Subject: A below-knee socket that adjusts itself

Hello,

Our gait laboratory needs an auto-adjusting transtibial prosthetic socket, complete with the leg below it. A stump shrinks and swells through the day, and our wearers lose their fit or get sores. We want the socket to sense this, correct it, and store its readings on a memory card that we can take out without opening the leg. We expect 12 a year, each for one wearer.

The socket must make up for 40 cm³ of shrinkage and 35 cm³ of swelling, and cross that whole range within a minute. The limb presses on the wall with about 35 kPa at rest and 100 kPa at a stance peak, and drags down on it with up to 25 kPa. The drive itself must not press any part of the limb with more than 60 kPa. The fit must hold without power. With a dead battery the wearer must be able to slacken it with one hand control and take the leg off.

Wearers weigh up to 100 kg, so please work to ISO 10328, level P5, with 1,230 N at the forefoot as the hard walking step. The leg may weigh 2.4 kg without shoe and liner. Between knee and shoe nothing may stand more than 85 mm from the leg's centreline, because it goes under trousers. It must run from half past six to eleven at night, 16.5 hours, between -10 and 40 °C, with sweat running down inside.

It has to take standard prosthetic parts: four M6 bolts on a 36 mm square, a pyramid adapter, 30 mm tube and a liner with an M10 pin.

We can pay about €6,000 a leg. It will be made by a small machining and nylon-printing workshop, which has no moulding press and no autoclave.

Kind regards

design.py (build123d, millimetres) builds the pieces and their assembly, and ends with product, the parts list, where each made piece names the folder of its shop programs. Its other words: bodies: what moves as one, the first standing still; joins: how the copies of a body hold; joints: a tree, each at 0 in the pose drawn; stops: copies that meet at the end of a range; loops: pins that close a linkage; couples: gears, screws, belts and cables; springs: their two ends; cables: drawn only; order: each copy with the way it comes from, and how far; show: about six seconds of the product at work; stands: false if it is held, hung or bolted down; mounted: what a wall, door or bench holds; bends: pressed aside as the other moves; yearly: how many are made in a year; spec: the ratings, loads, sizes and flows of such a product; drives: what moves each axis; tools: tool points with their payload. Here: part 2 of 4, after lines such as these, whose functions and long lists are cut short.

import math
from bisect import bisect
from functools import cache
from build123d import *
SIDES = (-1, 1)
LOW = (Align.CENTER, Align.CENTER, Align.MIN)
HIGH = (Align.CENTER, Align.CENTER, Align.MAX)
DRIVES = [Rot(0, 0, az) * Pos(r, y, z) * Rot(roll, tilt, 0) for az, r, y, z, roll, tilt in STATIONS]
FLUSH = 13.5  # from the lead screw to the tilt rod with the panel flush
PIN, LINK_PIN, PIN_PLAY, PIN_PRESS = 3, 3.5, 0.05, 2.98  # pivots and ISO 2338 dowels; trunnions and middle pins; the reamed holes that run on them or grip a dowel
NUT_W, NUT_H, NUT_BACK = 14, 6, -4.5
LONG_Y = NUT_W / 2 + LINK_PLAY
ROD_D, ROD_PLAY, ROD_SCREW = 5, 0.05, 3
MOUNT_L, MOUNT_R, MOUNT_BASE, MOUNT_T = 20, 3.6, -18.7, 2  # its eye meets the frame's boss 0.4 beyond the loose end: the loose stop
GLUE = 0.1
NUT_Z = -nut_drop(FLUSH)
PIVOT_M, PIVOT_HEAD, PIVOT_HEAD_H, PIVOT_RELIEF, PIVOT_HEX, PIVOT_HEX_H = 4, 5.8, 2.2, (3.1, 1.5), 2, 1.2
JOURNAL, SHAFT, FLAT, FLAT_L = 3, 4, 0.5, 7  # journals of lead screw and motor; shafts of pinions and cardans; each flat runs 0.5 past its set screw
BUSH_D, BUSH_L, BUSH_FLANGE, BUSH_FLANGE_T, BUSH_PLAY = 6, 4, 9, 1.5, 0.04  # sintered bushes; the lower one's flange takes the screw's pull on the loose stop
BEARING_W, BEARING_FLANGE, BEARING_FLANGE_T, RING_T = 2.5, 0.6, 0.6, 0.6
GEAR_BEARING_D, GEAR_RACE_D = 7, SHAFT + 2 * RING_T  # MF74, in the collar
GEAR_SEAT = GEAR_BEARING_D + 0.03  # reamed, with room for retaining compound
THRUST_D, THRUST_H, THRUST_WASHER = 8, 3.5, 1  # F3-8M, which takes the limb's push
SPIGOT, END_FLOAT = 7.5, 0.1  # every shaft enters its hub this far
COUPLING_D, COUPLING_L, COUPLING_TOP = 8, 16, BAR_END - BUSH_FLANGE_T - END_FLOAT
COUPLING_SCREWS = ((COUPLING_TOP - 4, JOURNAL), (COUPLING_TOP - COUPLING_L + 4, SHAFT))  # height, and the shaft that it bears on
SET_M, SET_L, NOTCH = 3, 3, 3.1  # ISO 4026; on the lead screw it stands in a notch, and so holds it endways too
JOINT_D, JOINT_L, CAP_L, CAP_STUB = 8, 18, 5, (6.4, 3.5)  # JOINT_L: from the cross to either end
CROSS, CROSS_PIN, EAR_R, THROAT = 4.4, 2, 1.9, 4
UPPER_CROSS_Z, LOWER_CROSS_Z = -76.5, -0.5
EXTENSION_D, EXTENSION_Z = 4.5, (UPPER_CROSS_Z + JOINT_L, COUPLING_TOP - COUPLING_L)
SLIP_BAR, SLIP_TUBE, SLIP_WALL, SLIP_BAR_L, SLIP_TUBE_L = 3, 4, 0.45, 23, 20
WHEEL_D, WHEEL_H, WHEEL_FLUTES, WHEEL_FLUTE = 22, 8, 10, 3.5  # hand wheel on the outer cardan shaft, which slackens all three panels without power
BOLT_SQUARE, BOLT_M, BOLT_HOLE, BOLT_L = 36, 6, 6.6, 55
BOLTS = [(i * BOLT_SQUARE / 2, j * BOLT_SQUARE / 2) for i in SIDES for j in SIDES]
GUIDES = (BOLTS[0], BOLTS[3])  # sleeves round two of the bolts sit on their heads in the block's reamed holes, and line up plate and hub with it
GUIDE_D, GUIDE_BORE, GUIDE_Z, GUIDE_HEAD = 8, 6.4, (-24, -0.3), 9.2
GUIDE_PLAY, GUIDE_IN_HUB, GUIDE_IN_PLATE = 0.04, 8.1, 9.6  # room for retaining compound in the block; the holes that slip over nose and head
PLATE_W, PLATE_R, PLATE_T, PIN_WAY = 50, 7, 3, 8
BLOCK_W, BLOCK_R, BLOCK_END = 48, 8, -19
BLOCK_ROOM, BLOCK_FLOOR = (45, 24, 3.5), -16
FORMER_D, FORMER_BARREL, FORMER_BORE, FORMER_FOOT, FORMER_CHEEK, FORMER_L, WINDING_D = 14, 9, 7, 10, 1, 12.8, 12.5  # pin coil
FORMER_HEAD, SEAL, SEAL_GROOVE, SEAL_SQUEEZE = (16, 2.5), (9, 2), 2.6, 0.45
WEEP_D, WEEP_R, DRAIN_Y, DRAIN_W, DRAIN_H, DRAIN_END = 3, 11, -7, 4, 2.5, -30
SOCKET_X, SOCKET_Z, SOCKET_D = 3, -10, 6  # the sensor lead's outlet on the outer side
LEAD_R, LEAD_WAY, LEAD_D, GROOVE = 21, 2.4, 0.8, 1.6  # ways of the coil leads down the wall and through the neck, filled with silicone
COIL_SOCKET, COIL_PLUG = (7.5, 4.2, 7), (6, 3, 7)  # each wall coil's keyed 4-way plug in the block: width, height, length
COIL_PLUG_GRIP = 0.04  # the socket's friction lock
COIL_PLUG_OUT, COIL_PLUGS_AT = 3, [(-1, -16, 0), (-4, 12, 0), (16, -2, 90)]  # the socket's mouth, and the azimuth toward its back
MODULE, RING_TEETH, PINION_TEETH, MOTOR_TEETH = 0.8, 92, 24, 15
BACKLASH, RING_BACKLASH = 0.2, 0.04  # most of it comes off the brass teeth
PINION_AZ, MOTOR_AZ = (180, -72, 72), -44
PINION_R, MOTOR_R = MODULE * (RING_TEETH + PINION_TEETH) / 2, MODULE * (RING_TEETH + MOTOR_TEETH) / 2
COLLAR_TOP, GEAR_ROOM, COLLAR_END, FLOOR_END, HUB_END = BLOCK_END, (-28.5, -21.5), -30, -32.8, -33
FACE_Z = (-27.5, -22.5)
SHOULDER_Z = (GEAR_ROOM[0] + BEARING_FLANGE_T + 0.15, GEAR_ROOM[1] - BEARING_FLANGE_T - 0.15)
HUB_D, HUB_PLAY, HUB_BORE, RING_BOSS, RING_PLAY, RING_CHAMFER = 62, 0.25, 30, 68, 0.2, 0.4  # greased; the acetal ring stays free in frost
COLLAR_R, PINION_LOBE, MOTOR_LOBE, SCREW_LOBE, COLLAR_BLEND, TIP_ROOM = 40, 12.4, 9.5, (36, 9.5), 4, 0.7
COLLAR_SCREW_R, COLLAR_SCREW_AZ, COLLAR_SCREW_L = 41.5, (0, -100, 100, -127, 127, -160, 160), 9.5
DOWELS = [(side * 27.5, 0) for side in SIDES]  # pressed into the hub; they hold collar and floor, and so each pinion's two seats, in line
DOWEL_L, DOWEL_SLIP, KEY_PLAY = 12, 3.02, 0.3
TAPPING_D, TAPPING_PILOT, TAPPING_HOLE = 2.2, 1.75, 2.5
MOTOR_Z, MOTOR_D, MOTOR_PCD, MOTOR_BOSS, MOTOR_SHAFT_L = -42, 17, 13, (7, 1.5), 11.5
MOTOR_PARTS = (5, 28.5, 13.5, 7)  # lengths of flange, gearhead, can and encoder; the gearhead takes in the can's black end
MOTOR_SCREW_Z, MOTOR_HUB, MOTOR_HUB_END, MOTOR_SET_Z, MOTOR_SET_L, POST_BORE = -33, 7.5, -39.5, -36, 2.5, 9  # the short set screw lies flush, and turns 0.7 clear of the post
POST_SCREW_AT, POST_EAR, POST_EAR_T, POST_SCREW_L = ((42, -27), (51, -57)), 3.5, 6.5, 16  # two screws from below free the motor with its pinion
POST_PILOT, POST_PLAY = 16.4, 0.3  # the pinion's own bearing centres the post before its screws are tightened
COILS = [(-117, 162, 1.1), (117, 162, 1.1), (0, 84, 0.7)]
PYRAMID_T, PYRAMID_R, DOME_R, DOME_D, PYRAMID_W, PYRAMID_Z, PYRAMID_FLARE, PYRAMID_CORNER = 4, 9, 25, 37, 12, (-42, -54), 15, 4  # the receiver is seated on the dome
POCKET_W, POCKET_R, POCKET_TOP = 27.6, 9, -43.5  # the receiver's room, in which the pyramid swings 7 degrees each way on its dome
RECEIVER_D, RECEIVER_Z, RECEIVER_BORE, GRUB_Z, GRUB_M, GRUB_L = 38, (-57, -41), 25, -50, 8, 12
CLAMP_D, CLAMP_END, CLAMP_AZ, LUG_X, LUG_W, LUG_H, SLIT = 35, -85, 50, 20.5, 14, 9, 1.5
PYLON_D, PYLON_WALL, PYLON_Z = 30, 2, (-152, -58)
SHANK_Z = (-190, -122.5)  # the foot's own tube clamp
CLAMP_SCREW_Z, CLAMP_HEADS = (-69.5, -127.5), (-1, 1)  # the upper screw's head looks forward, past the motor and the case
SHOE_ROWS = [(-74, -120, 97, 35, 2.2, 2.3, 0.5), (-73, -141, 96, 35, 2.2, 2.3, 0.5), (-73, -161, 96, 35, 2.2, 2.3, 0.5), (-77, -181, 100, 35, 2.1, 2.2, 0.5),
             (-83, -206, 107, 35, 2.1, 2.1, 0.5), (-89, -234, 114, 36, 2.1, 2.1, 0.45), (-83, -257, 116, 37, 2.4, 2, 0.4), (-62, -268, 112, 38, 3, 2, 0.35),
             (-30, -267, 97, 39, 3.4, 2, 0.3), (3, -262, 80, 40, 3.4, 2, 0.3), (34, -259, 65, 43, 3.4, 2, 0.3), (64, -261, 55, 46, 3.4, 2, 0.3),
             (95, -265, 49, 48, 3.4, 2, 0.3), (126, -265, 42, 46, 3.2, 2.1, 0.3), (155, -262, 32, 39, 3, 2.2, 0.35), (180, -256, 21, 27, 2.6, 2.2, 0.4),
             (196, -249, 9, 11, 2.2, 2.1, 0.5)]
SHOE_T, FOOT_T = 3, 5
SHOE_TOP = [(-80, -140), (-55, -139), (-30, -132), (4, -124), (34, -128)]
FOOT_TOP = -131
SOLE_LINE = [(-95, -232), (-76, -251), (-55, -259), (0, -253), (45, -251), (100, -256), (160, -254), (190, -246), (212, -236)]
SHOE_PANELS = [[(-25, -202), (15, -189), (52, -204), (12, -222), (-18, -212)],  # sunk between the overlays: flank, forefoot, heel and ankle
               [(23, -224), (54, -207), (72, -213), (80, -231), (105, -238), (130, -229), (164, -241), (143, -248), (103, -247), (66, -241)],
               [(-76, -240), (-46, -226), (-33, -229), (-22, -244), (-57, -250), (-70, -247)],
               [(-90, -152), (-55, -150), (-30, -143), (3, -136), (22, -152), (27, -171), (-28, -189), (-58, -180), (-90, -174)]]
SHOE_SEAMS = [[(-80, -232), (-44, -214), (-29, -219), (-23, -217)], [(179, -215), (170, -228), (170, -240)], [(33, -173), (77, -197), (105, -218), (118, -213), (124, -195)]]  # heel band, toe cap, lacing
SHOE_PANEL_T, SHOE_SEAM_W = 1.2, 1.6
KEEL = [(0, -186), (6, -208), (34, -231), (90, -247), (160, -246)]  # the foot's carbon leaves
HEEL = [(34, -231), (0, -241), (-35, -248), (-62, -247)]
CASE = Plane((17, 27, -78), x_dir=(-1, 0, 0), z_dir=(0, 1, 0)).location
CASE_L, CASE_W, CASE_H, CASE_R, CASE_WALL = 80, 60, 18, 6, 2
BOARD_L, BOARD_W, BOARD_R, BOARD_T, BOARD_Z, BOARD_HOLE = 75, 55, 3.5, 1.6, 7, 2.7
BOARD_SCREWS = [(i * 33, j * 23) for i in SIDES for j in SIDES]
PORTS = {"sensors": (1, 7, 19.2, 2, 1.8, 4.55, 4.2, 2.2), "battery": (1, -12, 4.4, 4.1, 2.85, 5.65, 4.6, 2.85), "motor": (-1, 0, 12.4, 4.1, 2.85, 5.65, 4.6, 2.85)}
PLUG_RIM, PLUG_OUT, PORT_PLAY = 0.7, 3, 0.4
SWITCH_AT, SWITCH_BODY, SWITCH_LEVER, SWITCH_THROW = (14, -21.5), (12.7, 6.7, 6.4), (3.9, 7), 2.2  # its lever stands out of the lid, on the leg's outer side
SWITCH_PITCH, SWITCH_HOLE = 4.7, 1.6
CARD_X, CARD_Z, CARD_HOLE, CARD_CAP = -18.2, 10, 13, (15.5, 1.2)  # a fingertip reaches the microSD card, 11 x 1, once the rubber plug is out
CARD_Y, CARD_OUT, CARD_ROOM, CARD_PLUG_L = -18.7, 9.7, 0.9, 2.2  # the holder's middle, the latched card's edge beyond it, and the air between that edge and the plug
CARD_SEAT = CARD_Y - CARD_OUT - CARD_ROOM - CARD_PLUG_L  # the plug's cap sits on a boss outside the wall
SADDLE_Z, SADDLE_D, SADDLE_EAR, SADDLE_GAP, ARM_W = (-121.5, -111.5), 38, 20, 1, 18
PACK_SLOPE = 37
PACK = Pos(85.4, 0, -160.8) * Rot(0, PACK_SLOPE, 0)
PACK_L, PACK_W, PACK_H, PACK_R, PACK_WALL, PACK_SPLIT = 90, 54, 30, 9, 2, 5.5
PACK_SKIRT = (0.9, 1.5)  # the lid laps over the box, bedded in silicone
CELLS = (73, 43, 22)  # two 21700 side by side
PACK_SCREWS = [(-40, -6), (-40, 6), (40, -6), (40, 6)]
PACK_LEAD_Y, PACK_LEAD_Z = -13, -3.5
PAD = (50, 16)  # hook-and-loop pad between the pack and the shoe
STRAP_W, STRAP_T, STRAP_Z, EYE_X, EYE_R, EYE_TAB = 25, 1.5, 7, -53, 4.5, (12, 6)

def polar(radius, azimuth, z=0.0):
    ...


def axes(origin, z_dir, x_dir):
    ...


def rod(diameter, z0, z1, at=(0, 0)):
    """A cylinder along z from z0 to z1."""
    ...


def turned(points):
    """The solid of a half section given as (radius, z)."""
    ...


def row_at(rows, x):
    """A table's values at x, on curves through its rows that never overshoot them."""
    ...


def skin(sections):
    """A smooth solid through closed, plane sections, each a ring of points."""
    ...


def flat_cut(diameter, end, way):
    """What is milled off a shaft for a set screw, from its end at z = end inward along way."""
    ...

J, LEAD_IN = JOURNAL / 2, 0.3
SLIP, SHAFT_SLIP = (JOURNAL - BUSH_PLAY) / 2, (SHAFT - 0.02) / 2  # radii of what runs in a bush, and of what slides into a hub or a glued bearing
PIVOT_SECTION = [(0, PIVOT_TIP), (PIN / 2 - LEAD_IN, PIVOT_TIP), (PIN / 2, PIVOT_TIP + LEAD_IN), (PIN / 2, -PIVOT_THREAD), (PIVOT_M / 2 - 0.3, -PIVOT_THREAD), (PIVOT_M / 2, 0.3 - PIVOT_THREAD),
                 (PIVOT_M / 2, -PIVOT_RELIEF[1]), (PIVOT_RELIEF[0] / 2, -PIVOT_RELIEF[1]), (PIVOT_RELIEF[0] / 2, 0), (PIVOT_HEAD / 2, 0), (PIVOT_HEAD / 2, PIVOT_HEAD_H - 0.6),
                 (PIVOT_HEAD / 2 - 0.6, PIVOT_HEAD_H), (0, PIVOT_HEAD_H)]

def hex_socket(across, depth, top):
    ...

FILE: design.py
def make_pivot_screw():
    with BuildPart() as pivot:
        add(turned(PIVOT_SECTION))
        add(hex_socket(PIVOT_HEX, PIVOT_HEX_H, PIVOT_HEAD_H).rotate(Axis.Z, 30), mode=Mode.SUBTRACT)
        floor = PIVOT_HEAD_H - PIVOT_HEX_H
        add(turned([(0, floor), (PIVOT_HEX / 2 - 0.01, floor), (0, floor - 0.3 * PIVOT_HEX)]), mode=Mode.SUBTRACT)  # the pilot's point
    return pivot.part


def make_tilt_rod():
    with BuildPart() as part:
        Cylinder((ROD_D - ROD_PLAY) / 2, 2 * LONG_Y)
        chamfer(part.edges().filter_by(GeomType.CIRCLE), LEAD_IN)
        Hole(ROD_SCREW / 2)
    return part.part


def mount_blank():
    """The mount seen along its rod, which is the origin; the panel lies toward -x."""
    with BuildSketch() as blank:
        with Locations((MOUNT_BASE + FLUSH, 0)):
            Rectangle(MOUNT_T, MOUNT_L, align=(Align.MIN, Align.CENTER))
        Rectangle(-MOUNT_BASE - FLUSH, 2 * MOUNT_R, align=(Align.MAX, Align.CENTER))
        Circle(MOUNT_R)
    return blank.sketch


def mount_outline():
    top = MOUNT_BASE + FLUSH + MOUNT_T
    with BuildSketch() as outline:
        add(mount_blank())
        fillet(outline.vertices().filter_by(lambda v: abs(v.X - top) < 0.01 and abs(v.Y) < MOUNT_L / 2 - 1), 3.1)
    return outline.sketch


def make_panel_mount():
    with BuildPart() as mount:
        extrude(mount_outline(), amount=NUT_W / 2, both=True)
        Hole(ROD_D / 2)
    return mount.part


TAP_END = 0.4  # a set screw's hole runs out into the bore this far from the hub's axis
COUPLING_END = COUPLING_TOP - COUPLING_L
COUPLING_BORE = SPIGOT + 0.4  # depth of the larger bore
COUPLING_SECTION = [(SHAFT / 2, COUPLING_END), (COUPLING_D / 2 - LEAD_IN, COUPLING_END), (COUPLING_D / 2, COUPLING_END + LEAD_IN), (COUPLING_D / 2, COUPLING_TOP - LEAD_IN),
                    (COUPLING_D / 2 - LEAD_IN, COUPLING_TOP), (J, COUPLING_TOP), (J, COUPLING_END + COUPLING_BORE + 0.5), (SHAFT / 2, COUPLING_END + COUPLING_BORE + 0.2)]


def make_coupling():
    with BuildPart() as coupling:
        add(turned(COUPLING_SECTION))
        with Locations([axes((TAP_END, 0, z), (1, 0, 0), (0, 1, 0)) for z, _ in COUPLING_SCREWS]):
            Cylinder(SET_M / 2, COUPLING_D, align=LOW, mode=Mode.SUBTRACT)
    return coupling.part


EXTENSION_ENDS = (EXTENSION_Z[0] - SPIGOT, EXTENSION_Z[1] + SPIGOT)
EXTENSION_SECTION = [(0, EXTENSION_ENDS[0]), (SHAFT_SLIP - LEAD_IN, EXTENSION_ENDS[0]), (SHAFT_SLIP, EXTENSION_ENDS[0] + LEAD_IN), (SHAFT_SLIP, EXTENSION_Z[0]),
                     (EXTENSION_D / 2, EXTENSION_Z[0]), (EXTENSION_D / 2, EXTENSION_Z[1]), (SHAFT_SLIP, EXTENSION_Z[1]), (SHAFT_SLIP, EXTENSION_ENDS[1] - LEAD_IN),
                     (SHAFT_SLIP - LEAD_IN, EXTENSION_ENDS[1]), (0, EXTENSION_ENDS[1])]


def make_extension_shaft():
    with BuildPart() as shaft:
        add(turned(EXTENSION_SECTION))
        add([flat_cut(SHAFT, EXTENSION_ENDS[0], 1), flat_cut(SHAFT, EXTENSION_ENDS[1], -1)], mode=Mode.SUBTRACT)
    return shaft.part


def outer_ring(diameter, race):
    """Of a flanged ball bearing: the flange seats on z = 0, the body goes down."""
    low, top, bore, shield, r = BEARING_FLANGE_T - BEARING_W, BEARING_FLANGE_T, race / 2 + 0.05, diameter / 2 - 0.4, diameter / 2
    with BuildPart() as outer:
        add(turned([(bore, low + 0.2), (shield, low + 0.2), (shield, low), (r, low), (r, 0), (r + BEARING_FLANGE, 0), (r + BEARING_FLANGE, top), (shield, top), (shield, top - 0.2), (bore, top - 0.2)]))
    return outer.part


def inner_ring(bore, race):
    with BuildPart() as inner:
        add(rod(race, BEARING_FLANGE_T - BEARING_W, BEARING_FLANGE_T))
        Hole(bore / 2)
    return inner.part


def make_upper_bush():
    with BuildPart() as bush:
        add(rod(BUSH_D, 0, BUSH_L))
        Hole(J)
        chamfer(bush.edges().filter_by(GeomType.CIRCLE), 0.2)
    return bush.part


def make_lower_bush():
    with BuildPart() as bush:
        add([rod(BUSH_D, BUSH_FLANGE_T - BUSH_L, 0), rod(BUSH_FLANGE, 0, BUSH_FLANGE_T)])
        Hole(J)
        rims = bush.edges().filter_by(GeomType.CIRCLE).group_by(Axis.Z)
        chamfer(rims[0] + rims[-1], 0.2)
    return bush.part


def make_gear_bearing_outer():
    return outer_ring(GEAR_BEARING_D, GEAR_RACE_D)


def make_gear_bearing_inner():
    return inner_ring(SHAFT, GEAR_RACE_D)


def make_thrust_race():
    """Thrust ball bearing F3-8M: the housing washer with the ball cage."""
    with BuildPart() as race:
        add([rod(THRUST_D, 0, THRUST_WASHER), rod(THRUST_D - 1, THRUST_WASHER, THRUST_H - THRUST_WASHER)])
        Hole(J + 0.1)
    return race.part


def make_thrust_washer():
    with BuildPart() as washer:
        add(rod(THRUST_D - 0.2, THRUST_H - THRUST_WASHER, THRUST_H))
        Hole(J)
    return washer.part


# ---------------------------------------------------------------- cardan shafts

def make_joint_yoke():
    """Half of a universal joint: the cross is the origin, the ears lie on x, the hub runs up z."""
    with BuildPart() as yoke:
        with BuildSketch(Plane.YZ):
            Circle(EAR_R)
            Polygon((EAR_R, 0), (EAR_R, THROAT), (-EAR_R, THROAT), (-EAR_R, 0), align=None)
            Circle(CROSS_PIN / 2 + 0.03, mode=Mode.SUBTRACT)
        extrude(amount=JOINT_D / 2, both=True)
        Box(CROSS + 0.1, JOINT_D, 2 * THROAT, mode=Mode.SUBTRACT)
        add(rod(JOINT_D, -THROAT, THROAT), mode=Mode.INTERSECT)
        add(rod(JOINT_D, THROAT, JOINT_L - CAP_L))
        add(rod(CAP_STUB[0], JOINT_L - CAP_L - CAP_STUB[1], JOINT_L), mode=Mode.SUBTRACT)
    return yoke.part


def make_joint_cross():
    with BuildPart() as cross:
        Box(CROSS, CROSS, CROSS - 1)
        Cylinder(CROSS_PIN / 2, JOINT_D - 0.3, rotation=(0, 90, 0))
        Cylinder(CROSS_PIN / 2, JOINT_D - 0.3, rotation=(90, 0, 0))
    return cross.part


def joint_cap(square=None):
    with BuildPart() as cap:
        add([rod(JOINT_D, JOINT_L - CAP_L, JOINT_L), rod(CAP_STUB[0], JOINT_L - CAP_L - CAP_STUB[1], JOINT_L - CAP_L)])
        chamfer(cap.edges().group_by(Axis.Z)[-1], LEAD_IN)
        with Locations((0, 0, JOINT_L)):
            if square:
                Box(square + 0.04, square + 0.04, SPIGOT, align=HIGH, mode=Mode.SUBTRACT)
            else:
                Cylinder(SHAFT / 2, SPIGOT + 0.4, align=HIGH, mode=Mode.SUBTRACT)
        if not square:
            add(turned([(0, JOINT_L), (SHAFT / 2 + LEAD_IN, JOINT_L), (0, JOINT_L - SHAFT / 2 - LEAD_IN)]), mode=Mode.SUBTRACT)
            with Locations(axes((0, 0, CAP_SCREW_Z), (1, 0, 0), (0, 1, 0))):
                Cylinder(SET_M / 2, JOINT_D, align=LOW, mode=Mode.SUBTRACT)
    return cap.part


CAP_SCREW_Z = JOINT_L - CAP_L / 2


def make_shaft_cap():
    return joint_cap()


def make_bar_cap():
    return joint_cap(SLIP_BAR)


def make_tube_cap():
    return joint_cap(SLIP_TUBE)


def make_hand_wheel():
    """It sits on a shaft cap, about which it is drawn; the cap's set screw stands in its key hole."""
    with BuildPart() as wheel:
        with BuildSketch(Plane.XY.offset(JOINT_L - WHEEL_H)) as rim:
            Circle(WHEEL_D / 2)
            with PolarLocations(WHEEL_D / 2 + 0.6, WHEEL_FLUTES):
                Circle(WHEEL_FLUTE / 2, mode=Mode.SUBTRACT)
            fillet(rim.vertices(), 0.8)
            Circle(JOINT_D / 2 + GLUE, mode=Mode.SUBTRACT)
        extrude(amount=WHEEL_H)
        with Locations(axes((0, 0, CAP_SCREW_Z), (1, 0, 0), (0, 1, 0))):
            Cylinder(SET_M / 2 + GLUE, WHEEL_D, align=LOW, mode=Mode.SUBTRACT)
    return wheel.part


def make_slip_bar():
    with BuildPart() as bar:
        Box(SLIP_BAR, SLIP_BAR, SLIP_BAR_L, align=LOW)
    return bar.part


def make_slip_tube():
    with BuildPart() as tube:
        with BuildSketch():
            Rectangle(SLIP_TUBE, SLIP_TUBE)
            Rectangle(SLIP_TUBE - 2 * SLIP_WALL, SLIP_TUBE - 2 * SLIP_WALL, mode=Mode.SUBTRACT)
        extrude(amount=SLIP_TUBE_L)
    return tube.part


# ---------------------------------------------------------------- gear collar

def gear(teeth, backlash=BACKLASH):
    """Involute spur teeth, 20 degrees, with one tooth on +x."""
    pitch = MODULE * teeth / 2
    base, tip, root = pitch * math.cos(math.radians(20)), pitch + MODULE, pitch - 1.25 * MODULE
    involute = lambda r: math.tan(a := math.acos(min(base / r, 1))) - a
    half = lambda r: math.degrees((math.pi * MODULE / 2 - backlash) / (2 * pitch) + involute(pitch) - involute(r))
    start, edges = max(base, root), []
    for k in range(teeth):
        at = lambda r, side, k=k: polar(r, 360 * k / teeth + side * half(r))
        flank = [start, start + 0.4 * (tip - start), tip]
        edges += [Edge.make_three_point_arc(*(at(r, -1) for r in flank)), Edge.make_line(at(tip, -1), at(tip, 1)), Edge.make_three_point_arc(*(at(r, 1) for r in flank[::-1])),
                  Edge.make_line(at(root, 1), at(root, -1, k + 1))]
        if base > root:
            edges += [Edge.make_line(at(root, side), at(start, side)) for side in SIDES]
    return Pos(0, 0, FACE_Z[0]) * Face(Wire(edges))


def tip_radius(teeth):
    return MODULE * (teeth / 2 + 1)


def meshed(radius, azimuth, teeth):
    """A pinion's place in mesh with the ring, its +x as nearly outward as the teeth allow."""
    pitch = 360 / teeth
    turn = (180 + pitch / 2 + azimuth * RING_TEETH / teeth + pitch / 2) % pitch - pitch / 2
    return Pos(polar(radius, azimuth)) * Rot(0, 0, azimuth + turn)


PINIONS = [meshed(PINION_R, azimuth, PINION_TEETH) for azimuth in PINION_AZ]
MOTOR_PINION = meshed(MOTOR_R, MOTOR_AZ, MOTOR_TEETH) * Rot(0, 0, MOTOR_TEETH // 2 * 360 / MOTOR_TEETH)  # its set screw faces the pylon
MOTOR = Pos(polar(MOTOR_R, MOTOR_AZ, MOTOR_Z)) * Rot(0, 0, MOTOR_AZ)
PINION_XY = [tuple(polar(PINION_R, azimuth))[:2] for azimuth in PINION_AZ]
MOTOR_XY = tuple(polar(MOTOR_R, MOTOR_AZ))[:2]
COLLAR_SCREWS = [tuple(polar(COLLAR_SCREW_R, azimuth))[:2] for azimuth in COLLAR_SCREW_AZ]
POST_SCREWS = [tuple(polar(*where))[:2] for where in POST_SCREW_AT]
PINION_Z = (GEAR_ROOM[0] - BEARING_W + BEARING_FLANGE_T, LOWER_CROSS_Z - JOINT_L + SPIGOT)


def make_ring_gear():
    with BuildPart() as part:
        extrude(gear(RING_TEETH, RING_BACKLASH), amount=FACE_Z[1] - FACE_Z[0], dir=(0, 0, 1))
        add(rod(RING_BOSS, GEAR_ROOM[0] + RING_PLAY, GEAR_ROOM[1] - RING_PLAY))
        add(rod(HUB_D, *GEAR_ROOM), mode=Mode.SUBTRACT)
        chamfer(part.edges().filter_by(GeomType.CIRCLE).filter_by(lambda e: abs(e.radius - HUB_D / 2) < 0.01), RING_CHAMFER)
    return part.part


def pinion_section(radius):
    r, shoulder = SHAFT_SLIP, GEAR_RACE_D / 2
    return [(0, PINION_Z[0]), (r - LEAD_IN, PINION_Z[0]), (r, PINION_Z[0] + LEAD_IN), (r, SHOULDER_Z[0]), (shoulder, SHOULDER_Z[0]), (shoulder, FACE_Z[0]), (radius, FACE_Z[0]),
            (radius, FACE_Z[1]), (shoulder, FACE_Z[1]), (shoulder, SHOULDER_Z[1]), (r, SHOULDER_Z[1]), (r, PINION_Z[1] - LEAD_IN), (r - LEAD_IN, PINION_Z[1]), (0, PINION_Z[1])]


def make_pinion():
    with BuildPart() as pinion:
        add(turned(pinion_section(4)))
        extrude(gear(PINION_TEETH), amount=FACE_Z[1] - FACE_Z[0], dir=(0, 0, 1))
        add(flat_cut(SHAFT, PINION_Z[1], -1), mode=Mode.SUBTRACT)
    return pinion.part


MOTOR_PINION_TOP, MOTOR_PINION_BORE = COLLAR_TOP - 0.3, 10.5


def motor_pinion_section(radius):
    return [(0, MOTOR_HUB_END), (MOTOR_HUB / 2 - LEAD_IN, MOTOR_HUB_END), (MOTOR_HUB / 2, MOTOR_HUB_END + LEAD_IN), (MOTOR_HUB / 2, FACE_Z[0]), (radius, FACE_Z[0]), (radius, FACE_Z[1]),
            (GEAR_RACE_D / 2, FACE_Z[1]), (GEAR_RACE_D / 2, SHOULDER_Z[1]), (SHAFT_SLIP, SHOULDER_Z[1]), (SHAFT_SLIP, MOTOR_PINION_TOP - LEAD_IN),
            (SHAFT_SLIP - LEAD_IN, MOTOR_PINION_TOP), (0, MOTOR_PINION_TOP)]


def make_motor_pinion():
    with BuildPart() as pinion:
        add(turned(motor_pinion_section(4.5)))
        extrude(gear(MOTOR_TEETH), amount=FACE_Z[1] - FACE_Z[0], dir=(0, 0, 1))
        add(rod(JOURNAL, MOTOR_HUB_END, MOTOR_HUB_END + MOTOR_PINION_BORE), mode=Mode.SUBTRACT)
        with Locations(axes((TAP_END, 0, MOTOR_SET_Z), (1, 0, 0), (0, 1, 0))):
            Cylinder(SET_M / 2, MOTOR_HUB, align=LOW, mode=Mode.SUBTRACT)
    return pinion.part


def collar_outline():
    with BuildSketch() as outline:
        Circle(COLLAR_R)
        with Locations(PINION_XY):
            Circle(PINION_LOBE)
        with Locations(MOTOR_XY):
            Circle(MOTOR_LOBE)
        with Locations(POST_SCREWS):
            Circle(POST_EAR)
        with Locations([polar(SCREW_LOBE[0], azimuth) for azimuth in COLLAR_SCREW_AZ[:5]]):
            Circle(SCREW_LOBE[1])
        flank = 180 - math.degrees(math.acos((COLLAR_R - PINION_LOBE) / PINION_R))  # straight flanks run out to the rear pinion
        tail = [polar(COLLAR_R, flank), polar(PINION_R, 180) + polar(PINION_LOBE, flank), polar(PINION_R, 180)]
        Polygon((0, 0), *[(p.X, p.Y) for p in tail], *[(p.X, -p.Y) for p in tail[1::-1]], align=None)
        offset(amount=COLLAR_BLEND)
        offset(amount=-COLLAR_BLEND)
    return outline.sketch


def gear_room():
    with BuildSketch() as room:
        Circle(tip_radius(RING_TEETH) + TIP_ROOM)
        with Locations(PINION_XY):
            Circle(tip_radius(PINION_TEETH) + TIP_ROOM)
        with Locations(MOTOR_XY):
            Circle(tip_radius(MOTOR_TEETH) + TIP_ROOM)
    return room.sketch


def hub_key(play=0.0):
    with BuildSketch() as key:
        RectangleRounded(BLOCK_W + 2 * play, BLOCK_W + 2 * play, BLOCK_R + play)
    return key.sketch


def make_collar():
    with BuildPart() as collar:
        extrude(Pos(0, 0, GEAR_ROOM[0]) * collar_outline(), amount=COLLAR_TOP - GEAR_ROOM[0])
        extrude(Pos(0, 0, GEAR_ROOM[0]) * gear_room(), amount=GEAR_ROOM[1] - GEAR_ROOM[0], mode=Mode.SUBTRACT)
        extrude(hub_key(KEY_PLAY), amount=HUB_END, mode=Mode.SUBTRACT)
        add([rod(DOWEL_SLIP, HUB_END, COLLAR_TOP, at) for at in DOWELS], mode=Mode.SUBTRACT)
        add([rod(GEAR_SEAT, GEAR_ROOM[1], COLLAR_TOP, at) for at in (*PINION_XY, MOTOR_XY)], mode=Mode.SUBTRACT)
        add([rod(TAPPING_PILOT, GEAR_ROOM[0], COLLAR_TOP - 1, at) for at in COLLAR_SCREWS + POST_SCREWS], mode=Mode.SUBTRACT)
    return collar.part


def post_outline(play=0.0):
    with BuildSketch() as outline:
        with Locations(MOTOR_XY):
            Circle(MOTOR_LOBE + play)
        for ear in POST_SCREWS:
            SlotCenterPoint((Vector(ear) + Vector(MOTOR_XY)) / 2, ear, 2 * (POST_EAR + play))
    return outline.sketch


def drain():
    """The channel from the hub's bore, over the pyramid's plate and out behind it."""
    return Solid.make_box(-DRAIN_END, DRAIN_W, DRAIN_H).translate((DRAIN_END, DRAIN_Y - DRAIN_W / 2, HUB_END))


def make_collar_floor():
    with BuildPart() as floor:
        extrude(Pos(0, 0, COLLAR_END) * collar_outline(), amount=GEAR_ROOM[0] - COLLAR_END)
        with BuildSketch(Plane.XY.offset(FLOOR_END)):
            Circle(COLLAR_R - 2)
            for azimuth in PINION_AZ:
                with Locations(polar(PINION_R - 5, azimuth)):
                    SlotCenterToCenter(10, 12, rotation=azimuth)
            add(post_outline(POST_PLAY + 0.3), mode=Mode.SUBTRACT)
        extrude(amount=COLLAR_END - FLOOR_END)
        extrude(hub_key(KEY_PLAY), amount=HUB_END, mode=Mode.SUBTRACT)
        add([rod(DOWEL_SLIP, HUB_END, COLLAR_TOP, at) for at in DOWELS], mode=Mode.SUBTRACT)
        add([rod(GEAR_SEAT, FLOOR_END, GEAR_ROOM[0], at) for at in PINION_XY], mode=Mode.SUBTRACT)
        add([rod(TAPPING_HOLE, FLOOR_END, GEAR_ROOM[0], at) for at in COLLAR_SCREWS + POST_SCREWS], mode=Mode.SUBTRACT)
        add([rod(5, FLOOR_END, COLLAR_END, at) for at in COLLAR_SCREWS], mode=Mode.SUBTRACT)
        add([rod(POST_PILOT + 2 * POST_PLAY, COLLAR_END, GEAR_ROOM[0], MOTOR_XY), drain()], mode=Mode.SUBTRACT)
    return floor.part


def make_motor_post():
    with BuildPart() as post:
        extrude(Pos(0, 0, COLLAR_END - POST_EAR_T) * post_outline(), amount=POST_EAR_T)
        add([rod(2 * MOTOR_LOBE, MOTOR_Z, COLLAR_END, MOTOR_XY), rod(POST_PILOT, COLLAR_END, GEAR_ROOM[0] - 0.2, MOTOR_XY)])
        add([rod(MOTOR_BOSS[0] + 0.1, MOTOR_Z, GEAR_ROOM[0], MOTOR_XY), rod(POST_BORE, MOTOR_Z + MOTOR_BOSS[1], GEAR_ROOM[0], MOTOR_XY)], mode=Mode.SUBTRACT)
        add([rod(TAPPING_D + 2 * POST_PLAY, MOTOR_Z, COLLAR_END, at) for at in POST_SCREWS], mode=Mode.SUBTRACT)
        with Locations(*MOTOR_SCREWS):
            Cylinder(1.15, 12, align=HIGH, mode=Mode.SUBTRACT)
        with BuildSketch(MOTOR * Pos(0, 0, MOTOR_SCREW_Z - MOTOR_Z)):
            SlotCenterToCenter(MOTOR_PCD, 4.1, rotation=90)  # for the screws' heads
        extrude(amount=6, mode=Mode.SUBTRACT)
        with Locations(MOTOR_PINION * axes((0, 0, MOTOR_SET_Z), (1, 0, 0), (0, 1, 0))):
            Cylinder(SET_M / 2 + 0.5, 12, align=LOW, mode=Mode.SUBTRACT)  # for the key of the pinion's set screw
    return post.part


MOTOR_SCREWS = [MOTOR * Pos(0, side * MOTOR_PCD / 2, MOTOR_SCREW_Z - MOTOR_Z) for side in SIDES]


def bolt_holes(guide, z0, z1):
    return [rod(guide if at in GUIDES else BOLT_HOLE, z0, z1, at) for at in BOLTS]


def make_gear_hub():
    with BuildPart() as hub:
        extrude(Pos(0, 0, HUB_END) * hub_key(), amount=BLOCK_END - HUB_END)
        add(rod(HUB_D - HUB_PLAY, *GEAR_ROOM))
        add([rod(HUB_BORE, HUB_END, BLOCK_END), *bolt_holes(GUIDE_IN_HUB, HUB_END, BLOCK_END), *(rod(PIN_PRESS, *GEAR_ROOM, at) for at in DOWELS)], mode=Mode.SUBTRACT)
        add(drain(), mode=Mode.SUBTRACT)
    return hub.part


def motor_part(k, diameter=MOTOR_D):
    top = -sum(MOTOR_PARTS[:k])
    with BuildPart() as part:
        add(rod(diameter, top - MOTOR_PARTS[k], top))
        chamfer(part.edges().filter_by(GeomType.CIRCLE), LEAD_IN)
    return part.part


def make_motor_flange():
    with BuildPart() as flange:
        add([motor_part(0), rod(MOTOR_BOSS[0], 0, MOTOR_BOSS[1])])
        add([rod(JOURNAL + 0.06, -4, 2), *(rod(2, -4, 0, (0, side * MOTOR_PCD / 2)) for side in SIDES)], mode=Mode.SUBTRACT)
    return flange.part


def make_gearhead():
    return motor_part(1)


def make_motor():
    return motor_part(2)


def make_encoder():
    return motor_part(3, MOTOR_D - 2)


def make_motor_shaft():
    with BuildPart() as shaft:
        add(rod(JOURNAL, -4, MOTOR_SHAFT_L))
        add([flat_cut(JOURNAL, MOTOR_SHAFT_L, -1), flat_cut(JOURNAL, MOTOR_SHAFT_L - 1, -1)], mode=Mode.SUBTRACT)
    return shaft.part


# ---------------------------------------------------------------- adapter stack, foot and shoe

LEAD_HOLE, LEAD_HOLES = 3.5, [tuple(polar(LEAD_R - 0.5, azimuth))[:2] for azimuth, *_ in COILS]


def plate_outline():
    with BuildSketch() as outline:
        RectangleRounded(PLATE_W, PLATE_W, PLATE_R)
    return outline.sketch

def make_socket_plate():
    with BuildPart() as plate:
        with BuildSketch():
            add(plate_outline())
            Circle(PIN_WAY / 2, mode=Mode.SUBTRACT)
            with Locations(BOLTS):
                Circle(BOLT_HOLE / 2, mode=Mode.SUBTRACT)
            with Locations(GUIDES):
                Circle(GUIDE_IN_PLATE / 2, mode=Mode.SUBTRACT)
            with Locations(LEAD_HOLES):
                Circle(LEAD_HOLE / 2, mode=Mode.SUBTRACT)
        extrude(amount=PLATE_T)
    return plate.part


def make_lead_sleeve():
    with BuildPart() as tube:
        add(rod(LEAD_HOLE - 0.05, -PLATE_T, 0))
        Hole(LEAD_HOLE / 2 - 0.4)
    return tube.part


def block_room():
    with BuildSketch() as room:
        for angle in (0, 90):
            RectangleRounded(*BLOCK_ROOM, rotation=angle)
    return room.sketch


WEEPS = [tuple(polar(WEEP_R, 45 + 90 * k))[:2] for k in range(4)]


def make_sensor_block():
    with BuildPart() as block:
        extrude(Pos(0, 0, BLOCK_END) * hub_key(), amount=-PLATE_T - BLOCK_END)
        extrude(Pos(0, 0, BLOCK_FLOOR) * block_room(), amount=-BLOCK_FLOOR, mode=Mode.SUBTRACT)
        add([rod(FORMER_FOOT, BLOCK_END, 0), *bolt_holes(GUIDE_D, BLOCK_END, 0), *(rod(WEEP_D, BLOCK_END, BLOCK_FLOOR, at) for at in WEEPS)], mode=Mode.SUBTRACT)
        with Locations(OUTLET):
            Cylinder(SOCKET_D / 2, 4, align=HIGH, mode=Mode.SUBTRACT)
    return block.part


OUTLET = axes((SOCKET_X, BLOCK_W / 2, SOCKET_Z), (0, 1, 0), (1, 0, 0))


SEAL_R, SEAL_Z = sum(SEAL) / 2, -PLATE_T - (SEAL[1] - SEAL_SQUEEZE) / 2


def make_coil_former():
    with BuildPart() as former:
        add([rod(FORMER_BARREL, 0, FORMER_L), rod(FORMER_FOOT - GLUE, -2.5, 0), rod(FORMER_D, 0, FORMER_CHEEK), rod(FORMER_HEAD[0], FORMER_L - FORMER_HEAD[1], FORMER_L)])
        Hole(FORMER_BORE / 2)
        with BuildSketch(Plane.XY.offset(-PLATE_T - SEAL[1] + SEAL_SQUEEZE - BLOCK_FLOOR)):  # the O-ring's groove
            Circle(SEAL_R + SEAL_GROOVE / 2 + 0.1)
            Circle(SEAL_R - SEAL_GROOVE / 2 + 0.1, mode=Mode.SUBTRACT)
        extrude(amount=SEAL[1], mode=Mode.SUBTRACT)
    return former.part


def make_pin_seal():
    with BuildPart() as ring:
        Torus(SEAL_R, SEAL[1] / 2)
    return ring.part


def make_pin_coil():
    with BuildPart() as coil:
        add(rod(WINDING_D, FORMER_CHEEK, FORMER_L - FORMER_HEAD[1]))
        Hole(FORMER_BARREL / 2)
    return coil.part


COIL_PLUGS = [axes((x, y, BLOCK_FLOOR + COIL_SOCKET[1] / 2), polar(-1, azimuth), polar(1, azimuth + 90)) for x, y, azimuth in COIL_PLUGS_AT]


def keyed_plug(width, height, length):
    with BuildPart() as part:
        with Locations((0, 0, COIL_PLUG_OUT)):
            Box(width, height, length, align=HIGH)
        chamfer(part.edges().filter_by(Axis.Z).group_by(Axis.Y)[0], 0.8)  # the key
    return part.part


def make_coil_plug():
    return keyed_plug(*COIL_PLUG)


def make_coil_socket():
    with BuildPart() as part:
        Box(*COIL_SOCKET, align=HIGH)
        add(keyed_plug(COIL_PLUG[0] - COIL_PLUG_GRIP, COIL_PLUG[1] - COIL_PLUG_GRIP, COIL_PLUG[2]), mode=Mode.SUBTRACT)
    return part.part


def make_lead_outlet():
    with BuildPart() as outlet:
        add(turned([(1.8, -2), (SOCKET_D / 2 - 0.03, -2), (SOCKET_D / 2 - 0.03, 0), (4, 0), (4, 1.5), (2.8, 4), (1.8, 4)]))
    return outlet.part


DOME_Z = HUB_END - PYRAMID_T + math.sqrt(DOME_R ** 2 - DOME_D ** 2 / 4)
GRUB_X = PYRAMID_W / 2 + (PYRAMID_Z[0] - GRUB_Z) * math.tan(math.radians(PYRAMID_FLARE))
GRUBS = [Rot(0, 0, 90 * k) * Pos(GRUB_X, 0, GRUB_Z) * Rot(0, 90 - PYRAMID_FLARE, 0) * Pos(0, 0, GRUB_L) for k in range(4)]


def make_pyramid():
    face = HUB_END - PYRAMID_T
    with BuildPart() as pyramid:
        with Locations((0, 0, DOME_Z)):
            Sphere(DOME_R)
        split(bisect_by=Plane.XY.offset(face), keep=Keep.BOTTOM)
        with BuildSketch(Plane.XY.offset(face)):
            RectangleRounded(PLATE_W, PLATE_W, PYRAMID_R)
            with Locations(BOLTS):
                Circle(BOLT_HOLE / 2, mode=Mode.SUBTRACT)
        extrude(amount=PYRAMID_T)
        for z in (PYRAMID_Z[0] + 1, PYRAMID_Z[1]):
            with BuildSketch(Plane.XY.offset(z)):
                width = PYRAMID_W + 2 * (PYRAMID_Z[0] - z) * math.tan(math.radians(PYRAMID_FLARE))
                RectangleRounded(width, width, PYRAMID_CORNER)
        loft()
    return pyramid.part


def make_receiver():
    with BuildPart() as receiver:
        add(rod(RECEIVER_D, *RECEIVER_Z))
        chamfer(receiver.edges().filter_by(GeomType.CIRCLE), 1.5)
        add(rod(RECEIVER_BORE, *RECEIVER_Z), mode=Mode.SUBTRACT)
        with BuildSketch(Plane.XY.offset(POCKET_TOP)):
            RectangleRounded(POCKET_W, POCKET_W, POCKET_R)
        extrude(amount=RECEIVER_Z[0] - POCKET_TOP, mode=Mode.SUBTRACT)
        with Locations((0, 0, DOME_Z)):
            Sphere(DOME_R, mode=Mode.SUBTRACT)
        with Locations(*GRUBS):
            Cylinder(GRUB_M / 2, 2 * GRUB_L, mode=Mode.SUBTRACT)
    return receiver.part


def clamp_collar(seat_z, mouth_z, back_z, middle, head):
    """A slit clamp for the pylon, which enters at mouth_z and stops at seat_z; its lugs lie on +x, at the height `middle`, and the screw's head on the side `head` of y."""
    with BuildPart() as clamp:
        add(rod(CLAMP_D, mouth_z, back_z))
        with BuildSketch(Plane.XZ):
            with Locations((LUG_X - 3, middle)):
                SlotCenterToCenter(6, LUG_H)
        extrude(amount=LUG_W / 2, both=True)
        add([rod(PYLON_D, mouth_z, seat_z), rod(PYLON_D - 5, mouth_z, back_z)], mode=Mode.SUBTRACT)
        with Locations((LUG_X, 0, mouth_z)):
            Box(LUG_X, SLIT, 2 * abs(seat_z - mouth_z) - 4, mode=Mode.SUBTRACT)
        with Locations(axes((LUG_X, 0, middle), (0, head, 0), (1, 0, 0))):
            Cylinder(2.75, LUG_W, align=LOW, mode=Mode.SUBTRACT)
            Cylinder(2.5, LUG_W, align=HIGH, mode=Mode.SUBTRACT)
    return clamp.part


def make_tube_clamp():
    return clamp_collar(PYLON_Z[1], CLAMP_END, RECEIVER_Z[0], CLAMP_SCREW_Z[0], CLAMP_HEADS[0])


def make_foot_shank():
    return clamp_collar(PYLON_Z[0], SHANK_Z[1], SHANK_Z[0], CLAMP_SCREW_Z[1], CLAMP_HEADS[1])


CLAMPS = [Rot(0, 0, CLAMP_AZ), Rot(0, 0, 180)]
CLAMP_SCREWS = [place * axes((LUG_X, head * LUG_W / 2, z), (0, head, 0), (1, 0, 0)) for place, z, head in zip(CLAMPS, CLAMP_SCREW_Z, CLAMP_HEADS)]


def make_pylon():
    with BuildPart() as pylon:
        add(rod(PYLON_D, *PYLON_Z))
        add(rod(PYLON_D - 2 * PYLON_WALL, *PYLON_Z), mode=Mode.SUBTRACT)
    return pylon.part


@cache
def last(inset):
    """The shoe's form, from above the ankle to the toe; inset gives the foot inside it."""
    rows = [(k, *row) for k, row in enumerate(SHOE_ROWS)]
    first, final, count = 0.1 * inset, len(rows) - 1 - 0.3 * inset, 24
    sections = []
    for k in range(count + 1):
        x, z, rise, half, full_below, full_above, widest = row_at(rows, first + (final - first) * k / count)
        ring = []
        for way in (polar(1, 15 * i) for i in range(24)):
            reach, n = (rise * (1 - widest), full_above) if way.X > 0 else (rise * widest, full_below)
            size = (abs(way.X) ** n + abs(way.Y) ** n) ** (-1 / n)
            along = rise * widest + size * way.X * (reach - inset)
            ring.append(Vector(x + along, size * way.Y * (half - inset), z + along))
        sections.append(ring)
    return skin(sections)


def beyond(line, z):
    """All that lies between a line of the side view and the level z."""
    with BuildPart() as part:
        with BuildSketch(Plane.XZ):
            with BuildLine():
                Spline(*line)
                Polyline(line[-1], (line[-1][0], z), (line[0][0], z), line[0])
            make_face()
        extrude(amount=70, both=True)
    return part.part


def shoe_part(mode):
    with BuildPart() as part:
        add(last(0))
        add(last(SHOE_T), mode=Mode.SUBTRACT)
        add(beyond(SHOE_TOP, 0), mode=Mode.SUBTRACT)
        add(beyond(SOLE_LINE, -290), mode=mode)
    return part.part


def make_shoe():
    with BuildPart() as shoe:
        add(shoe_part(Mode.SUBTRACT))
        with BuildPart(mode=Mode.SUBTRACT):
            with BuildSketch(Plane.XZ):
                for corners in SHOE_PANELS:
                    Polygon(*corners[::-1], align=None)
                for corners in SHOE_SEAMS:
                    for start, end in zip(corners, corners[1:]):
                        SlotCenterPoint((Vector(start) + Vector(end)) / 2, end, SHOE_SEAM_W)
            extrude(amount=70, both=True)
            add(last(SHOE_PANEL_T), mode=Mode.SUBTRACT)
    return shoe.part


def make_shoe_sole():
    return shoe_part(Mode.INTERSECT)


@cache
def make_foot_keel():
    with BuildPart() as keel:
        for line in (KEEL, HEEL):
            with BuildSketch(Plane.XZ):
                with BuildLine():
                    Spline(*line)
                trace(line_width=6)
            extrude(amount=20, both=True)
        add(rod(CLAMP_D + 8, SHANK_Z[0], SHANK_Z[0] + 10), mode=Mode.SUBTRACT)
        add(rod(CLAMP_D + 8, SHANK_Z[0] - 6, SHANK_Z[0]))
    return keel.part


def make_foot_shell():
    with BuildPart() as foot:
        add(last(SHOE_T))
        split(bisect_by=Plane.XY.offset(FOOT_TOP), keep=Keep.BOTTOM)
        add([last(SHOE_T + FOOT_T), make_foot_keel(), rod(CLAMP_D + 0.5, SHANK_Z[0], SHANK_Z[1])], mode=Mode.SUBTRACT)
    return foot.part


# ---------------------------------------------------------------- electronics and battery

def saddle_half(side):
    """Half of the case's clamp round the pylon, in the leg's frame."""
    with BuildPart() as half:
        with BuildSketch(Plane.XY.offset(SADDLE_Z[0])):
            Circle(SADDLE_D / 2)
            RectangleRounded(2 * SADDLE_EAR + 8, 13, 1.5)
            Circle(PYLON_D / 2, mode=Mode.SUBTRACT)
        extrude(amount=SADDLE_Z[1] - SADDLE_Z[0])
        split(bisect_by=Plane((0, side * SADDLE_GAP / 2, 0), z_dir=(0, side, 0)))
        with Locations(*SADDLE_SCREWS):
            Cylinder(1.7, 30, mode=Mode.SUBTRACT)
            Cylinder(3, 20, align=LOW, mode=Mode.SUBTRACT)
        with Locations(*SADDLE_INSERTS):
            Cylinder(2, 4, align=HIGH, mode=Mode.SUBTRACT)
    return half.part


SADDLE_SCREWS = [axes((side * SADDLE_EAR, -6.5, sum(SADDLE_Z) / 2), (0, -1, 0), (1, 0, 0)) for side in SIDES]
SADDLE_INSERTS = [place * Pos(0, 0, -6.5 - SADDLE_GAP / 2) for place in SADDLE_SCREWS]
BOARD_TOP = BOARD_Z + BOARD_T


def port_place(name):
    end, along, *_, middle = PORTS[name]
    return axes((end * CASE_L / 2, along, BOARD_TOP + middle), (end, 0, 0), (0, 1, 0))


CARD_PLUG = axes((CARD_X, CARD_SEAT, CARD_Z), (0, -1, 0), (1, 0, 0))


def make_case():
    back = CASE.position.Y
    with BuildPart() as case:
        with BuildSketch():
            RectangleRounded(CASE_L, CASE_W, CASE_R)
        extrude(amount=CASE_H)
        fillet(case.edges().group_by(Axis.Z)[0], 2.5)
        with BuildSketch(Plane.XY.offset(CASE_WALL)):
            RectangleRounded(CASE_L - 2 * CASE_WALL, CASE_W - 2 * CASE_WALL, CASE_R - CASE_WALL)
        extrude(amount=CASE_H, mode=Mode.SUBTRACT)
        add([rod(7.5, CASE_WALL, BOARD_Z, at) for at in BOARD_SCREWS])
        add([rod(3.5, BOARD_Z - 4, BOARD_Z, at) for at in BOARD_SCREWS], mode=Mode.SUBTRACT)
        add([rod(2.8, CASE_WALL - 0.5, BOARD_Z, at) for at in BOARD_SCREWS], mode=Mode.SUBTRACT)
        for name, (_, _, width, *_, height, _) in PORTS.items():
            with Locations(port_place(name)):
                Box(width + 2 * (PLUG_RIM + PORT_PLAY), height + 2 * PORT_PLAY, 2 * CASE_WALL + 1, mode=Mode.SUBTRACT)
        boss = -CASE_W / 2 - CARD_SEAT
        add(CARD_PLUG * rod(CARD_CAP[0], -boss - 1, 0))
        add(CARD_PLUG * rod(CARD_HOLE, -boss - CASE_WALL - 0.5, 1), mode=Mode.SUBTRACT)
        with BuildPart(mode=Mode.PRIVATE) as arm:
            with BuildSketch(Plane.YZ):
                low = CASE.position.Z - CASE_W / 2
                Polygon((PYLON_D / 2 + 1, SADDLE_Z[0]), (back + 2, SADDLE_Z[0]), (back + 7, low), (back + 7, low + 1.5), (back + 1, low + 1.5), (back + 1, low + 8), (back - 4, low), (back - 4, SADDLE_Z[1]), (PYLON_D / 2 + 1, SADDLE_Z[1]), align=None)
            extrude(amount=ARM_W / 2, both=True)
            add(saddle_half(1))
        add(CASE.inverse() * arm.part)
    return case.part


def make_saddle_cap():
    return saddle_half(-1)


def make_case_lid():
    top = CASE_H + CASE_WALL
    with BuildPart() as lid:
        with BuildSketch(Plane.XY.offset(CASE_H)):
            RectangleRounded(CASE_L, CASE_W, CASE_R)
        extrude(amount=CASE_WALL)
        fillet(lid.edges().group_by(Axis.Z)[-1], 1.5)
        with BuildSketch(Plane.XY.offset(CASE_H)):
            RectangleRounded(CASE_L - 2 * CASE_WALL - 0.4, CASE_W - 2 * CASE_WALL - 0.4, CASE_R - CASE_WALL - 0.2)
            RectangleRounded(CASE_L - 2 * CASE_WALL - 3, CASE_W - 2 * CASE_WALL - 3, CASE_R - CASE_WALL - 1.5, mode=Mode.SUBTRACT)
        extrude(amount=-1.5)
        add([rod(7.5, BOARD_TOP + 3, CASE_H, at) for at in BOARD_SCREWS] + [rod(6, BOARD_TOP, BOARD_TOP + 3, at) for at in BOARD_SCREWS])
        add([rod(2.8, BOARD_TOP, top, at) for at in BOARD_SCREWS], mode=Mode.SUBTRACT)
        add([rod(5, LID_SCREW_Z, top, at) for at in BOARD_SCREWS], mode=Mode.SUBTRACT)
        deck = BOARD_TOP + SWITCH_BODY[2] + 0.3
        with BuildSketch(Plane.XY.offset(deck)):  # a skirt that closes down on the switch
            with Locations(SWITCH_AT):
                Rectangle(*SWITCH_BODY[:2])
        extrude(amount=CASE_H - deck)
        with Locations((*SWITCH_AT, deck)):
            Box(SWITCH_LEVER[0] + 2 * SWITCH_THROW + 0.6, SWITCH_LEVER[0] + 0.6, top, align=LOW, mode=Mode.SUBTRACT)
    return lid.part


def make_stop_switch():
    with BuildPart() as switch:
        Box(*SWITCH_BODY, align=LOW)
        with Locations((-SWITCH_THROW, 0, SWITCH_BODY[2])):
            Box(SWITCH_LEVER[0], *SWITCH_LEVER, align=LOW)
        chamfer(switch.edges().group_by(Axis.Z)[-1], LEAD_IN)
    return switch.part


def make_card_plug():
    with BuildPart() as part:
        add([rod(CARD_HOLE + 0.2, -CARD_PLUG_L, 0), rod(CARD_CAP[0], 0, CARD_CAP[1])])
        rims = part.edges().filter_by(GeomType.CIRCLE).group_by(Axis.Z)
        chamfer(rims[0] + rims[-1], 0.5)
    return part.part


LID_SCREW_Z = BOARD_Z - 4 + 12


def make_board():
    with BuildPart() as board:
        with BuildSketch():
            RectangleRounded(BOARD_L, BOARD_W, BOARD_R)
            with Locations(BOARD_SCREWS):
                Circle(BOARD_HOLE / 2, mode=Mode.SUBTRACT)
            with Locations(SWITCH_AT), GridLocations(SWITCH_PITCH, 1, 3, 1):
                Circle(SWITCH_HOLE / 2, mode=Mode.SUBTRACT)
        extrude(amount=BOARD_T)
    return board.part


def plug(name):
    end, _, width, height, nose, reach, body, middle = PORTS[name]
    with BuildPart() as part:
        with Locations((0, 0, -CASE_WALL)):
            Box(width + 2 * PLUG_RIM, body, CASE_WALL + PLUG_OUT, align=LOW)
        with Locations((0, end * (nose - middle), 0)):
            Box(width, height, reach, align=HIGH)
        chamfer(part.edges().group_by(Axis.Z)[-1] + part.edges().group_by(Axis.Z)[0], LEAD_IN)
    return part.part


def make_sensor_plug():
    return plug("sensors")


def make_battery_plug():
    return plug("battery")


def make_motor_plug():
    return plug("motor")


def make_inline_plug():
    with BuildPart() as part:
        Box(10, 5.2, 14)
        chamfer(part.edges().filter_by(Axis.Z).group_by(Axis.X)[-1], 1.6)
    return part.part


PACK_OUTLET = axes((-PACK_L / 2, PACK_LEAD_Y, PACK_LEAD_Z), (-1, 0, 0), (0, 1, 0))


def pack_half(mode):
    with BuildPart() as half:
        Box(PACK_L, PACK_W, PACK_H)
        fillet(half.edges(), PACK_R)
        with BuildPart(mode=Mode.SUBTRACT) as room:
            Box(PACK_L - 2 * PACK_WALL, PACK_W - 2 * PACK_WALL, PACK_H - 2 * PACK_WALL)
            fillet(room.edges(), PACK_R - PACK_WALL)
            add([rod(6.5, -PACK_H, PACK_H, at) for at in PACK_SCREWS], mode=Mode.SUBTRACT)
            with Locations((-PACK_L / 2, 0, 0)):  # solid behind the strap's tab
                Box(PACK_L + 2 * PACK_SCREWS[0][0], EYE_TAB[0], PACK_H, mode=Mode.SUBTRACT)
            with Locations([(x, 0, 0) for x in (-20, 20)]):  # ribs that cradle the cells
                Box(2, PACK_W, PACK_H, mode=Mode.SUBTRACT)
            add(cells(0.2))
        add([rod(TAPPING_PILOT, PACK_SPLIT - 8, PACK_SPLIT, at) for at in PACK_SCREWS], mode=Mode.SUBTRACT)
        add([rod(TAPPING_HOLE, PACK_SPLIT, PACK_H, at) for at in PACK_SCREWS], mode=Mode.SUBTRACT)
        add([rod(4.5, PACK_SPLIT + 3, PACK_H, at) for at in PACK_SCREWS], mode=Mode.SUBTRACT)
        with Locations(PACK_OUTLET):
            Cylinder(SOCKET_D / 2, 11, align=HIGH, mode=Mode.SUBTRACT)
        skirt, lap = PACK_SKIRT
        if mode == Mode.INTERSECT:
            skirt += 0.2
        with BuildPart(mode=mode):  # all that lies below the stepped seam
            with Locations((0, 0, PACK_SPLIT - lap)):
                Box(2 * PACK_L, 2 * PACK_W, PACK_H, align=HIGH)
            with BuildSketch(Plane.XY.offset(PACK_SPLIT - lap)):
                RectangleRounded(PACK_L - 2 * skirt, PACK_W - 2 * skirt, PACK_R - skirt)
            extrude(amount=lap)
    return half.part


def cells(play=0.0):
    with BuildPart() as part:
        with BuildSketch(Plane.YZ):
            RectangleRounded(CELLS[1] + 2 * play, CELLS[2] + 2 * play, 6)
        extrude(amount=CELLS[0] / 2 + play, both=True)
    return part.part


def make_cells():
    return cells()


def make_battery_box():
    low, high = STRAP_Z - STRAP_W / 2 - 0.5, STRAP_Z + STRAP_W / 2 + 0.5
    with BuildPart() as box:
        add(pack_half(Mode.INTERSECT))
        with BuildSketch(Plane.XY.offset(low)):
            with Locations((EYE_X - EYE_R, 0)):
                RectangleRounded(EYE_R - EYE_X - PACK_L / 2 + 4, EYE_TAB[0], 1, align=(Align.MIN, Align.CENTER))
        extrude(amount=-EYE_TAB[1])
        add([rod(2 * EYE_R, low, high, (EYE_X, 0)), rod(2 * EYE_R + 4, high, high + 1.5, (EYE_X, 0))])  # the post that the strap goes round
    return box.part


def make_battery_pad():
    with BuildPart() as pad:
        with Locations((10, 0, -PACK_H / 2)):
            Box(*PAD, 10, align=HIGH)
        add(PACK.inverse() * last(0), mode=Mode.SUBTRACT)
    return pad.part


def make_battery_lid():
    return pack_half(Mode.SUBTRACT)


# The strap lies round the tube clamp, which its upper edge meets in an ellipse
STRAP_REACH = CLAMP_D / 2 / math.cos(math.radians(PACK_SLOPE))
STRAP_X = -(PACK.position.X + (STRAP_Z + STRAP_W / 2) * math.sin(math.radians(PACK_SLOPE))) / math.cos(math.radians(PACK_SLOPE))
STRAP_RUN, BUCKLE_AT = 55, 16


def strap_loop(out):
    y = CLAMP_D / 2 + out
    with BuildSketch() as loop:
        with BuildLine():
            back = EllipticalCenterArc((STRAP_X, 0), STRAP_REACH + out, y, start_angle=90, arc_size=180)
            nose = CenterArc((EYE_X, 0), EYE_R + out, -55, 110)
            for side, start, end in ((1, back @ 0, nose @ 1), (-1, back @ 1, nose @ 0)):
                run = Line(start, (STRAP_X + STRAP_RUN, side * y))
                TangentArc(run @ 1, end, tangent=(1, 0))
        make_face()
    return loop.sketch


def make_strap():
    with BuildPart() as strap:
        with BuildSketch(Plane.XY.offset(STRAP_Z - STRAP_W / 2)):
            add(strap_loop(STRAP_T))
            add(strap_loop(0), mode=Mode.SUBTRACT)
        extrude(amount=STRAP_W)
        with BuildSketch(Plane.YZ.offset(STRAP_X + BUCKLE_AT)):
            with Locations((-(CLAMP_D + STRAP_T) / 2 - 0.5, STRAP_Z)):
                RectangleRounded(STRAP_T + 2.4, STRAP_W + 5, 1.5)
        extrude(amount=5)
    return strap.part


# ---------------------------------------------------------------- standard parts

def screw(d, length, head, height, key, button=False):
    with BuildPart() as part:
        if button:
            with BuildSketch(Plane.XZ):
                with BuildLine():
                    dome = RadiusArc((head / 2, 0.15 * height), (0.2 * head, height), -0.62 * head)
                    Polyline(dome @ 1, (0, height), (0, 0), (head / 2, 0), dome @ 0)
                make_face()
            revolve(axis=Axis.Z)
        else:
            add(turned([(0, 0), (head / 2, 0), (head / 2, 0.9 * height), (head / 2 - 0.1 * height, height), (0, height)]))
        add(turned([(0, -length), (0.38 * d, -length), (d / 2, 0.12 * d - length), (d / 2, 0), (0, 0)]))
        add(hex_socket(key, 0.55 * height, height), mode=Mode.SUBTRACT)
    return part.part


def set_screw(d, length, key):
    with BuildPart() as part:
        add(turned([(0, -length), (0.38 * d, -length), (d / 2, 0.12 * d - length), (d / 2, 0), (0, 0)]))
        add(hex_socket(key, 0.39 * length, 0), mode=Mode.SUBTRACT)
    return part.part


def tapping_screw(length):
    with BuildPart() as part:
        add(turned([(0, -length), (0.2, -length), (TAPPING_D / 2, 1.8 - length), (TAPPING_D / 2, 0), (2.1, 0), (2.1, 1), (1.4, 1.8), (0, 1.8)]))
        with Locations((0, 0, 1.8)):
            Box(2, 0.5, 2, mode=Mode.SUBTRACT)
            Box(0.5, 2, 2, mode=Mode.SUBTRACT)
    return part.part


def insert(d, length):
    with BuildPart() as part:
        add(rod(d + 1, -length, 0))
        Hole(d / 2)
    return part.part


def dowel(length):
    with BuildPart() as part:
        add(rod(PIN, 0, length))
        chamfer(part.edges().filter_by(GeomType.CIRCLE), LEAD_IN)
    return part.part


# ---------------------------------------------------------------- places, in the leg's frame

def point(place, x=0.0, y=0.0, z=0.0):
    return (place * Pos(x, y, z)).position


def heading(place, x=0.0, y=0.0, z=0.0):
    return (point(place, x, y, z) - point(place)).normalized()


def cardan(k):
    """Four yokes from the pinion up to the lead screw, each with its cross at the origin, and the two crosses."""
    low, high = Vector(*PINION_XY[k], LOWER_CROSS_Z), point(DRIVES[k], z=UPPER_CROSS_Z)
    shaft, up, screw_axis = (high - low).normalized(), Vector(0, 0, 1), heading(DRIVES[k], z=1)
    first = up.cross(shaft).normalized()
    middle = shaft.cross(first)
    final = middle.cross(screw_axis).normalized()
    return ([axes(low, -up, first), axes(low, shaft, middle), axes(high, -shaft, middle), axes(high, screw_axis, final)],
            [axes(low, first.cross(middle), first), axes(high, middle.cross(final), middle)])


def across(x, y, z):
    """On a pin that lies along y, with +z pointing away from the mechanism's middle."""
    return axes((x, y, z), (0, math.copysign(1, y), 0), (1, 0, 0))


def link_place(start, end, y):
    """A link from pin to pin, given as (x, z), whose inner face lies at y."""
    return axes((start[0], y, start[1]), (0, math.copysign(1, y), 0), (end[0] - start[0], 0, end[1] - start[1]))


def on_flat(z, shaft, length=SET_L):
    return axes((shaft / 2 - FLAT + length, 0, z), (1, 0, 0), (0, 1, 0))


NUT_PIN, MID_PIN, ROD_PIN = (0, NUT_Z), (-FLUSH / 2, NUT_Z / 2), (-FLUSH, 0)
YOKES, CROSSES = zip(*(cardan(k) for k in range(3)))
FLIP = Rot(180, 0, 0)
SHAFT_CAPS = [place for pinion, drive in zip(PINIONS, DRIVES) for place in (pinion * Pos(0, 0, LOWER_CROSS_Z) * FLIP, drive * Pos(0, 0, UPPER_CROSS_Z))]
GEAR_BEARINGS = [place for pinion in PINIONS for place in (pinion * Pos(0, 0, GEAR_ROOM[0]), pinion * Pos(0, 0, GEAR_ROOM[1]) * FLIP)] + [MOTOR_PINION * Pos(0, 0, GEAR_ROOM[1]) * FLIP]
SET_SCREWS = [place for k, drive in enumerate(DRIVES)
              for place in (*(cap * on_flat(CAP_SCREW_Z, SHAFT) for cap in SHAFT_CAPS[2 * k:2 * k + 2]), *(drive * on_flat(*row) for row in COUPLING_SCREWS))]
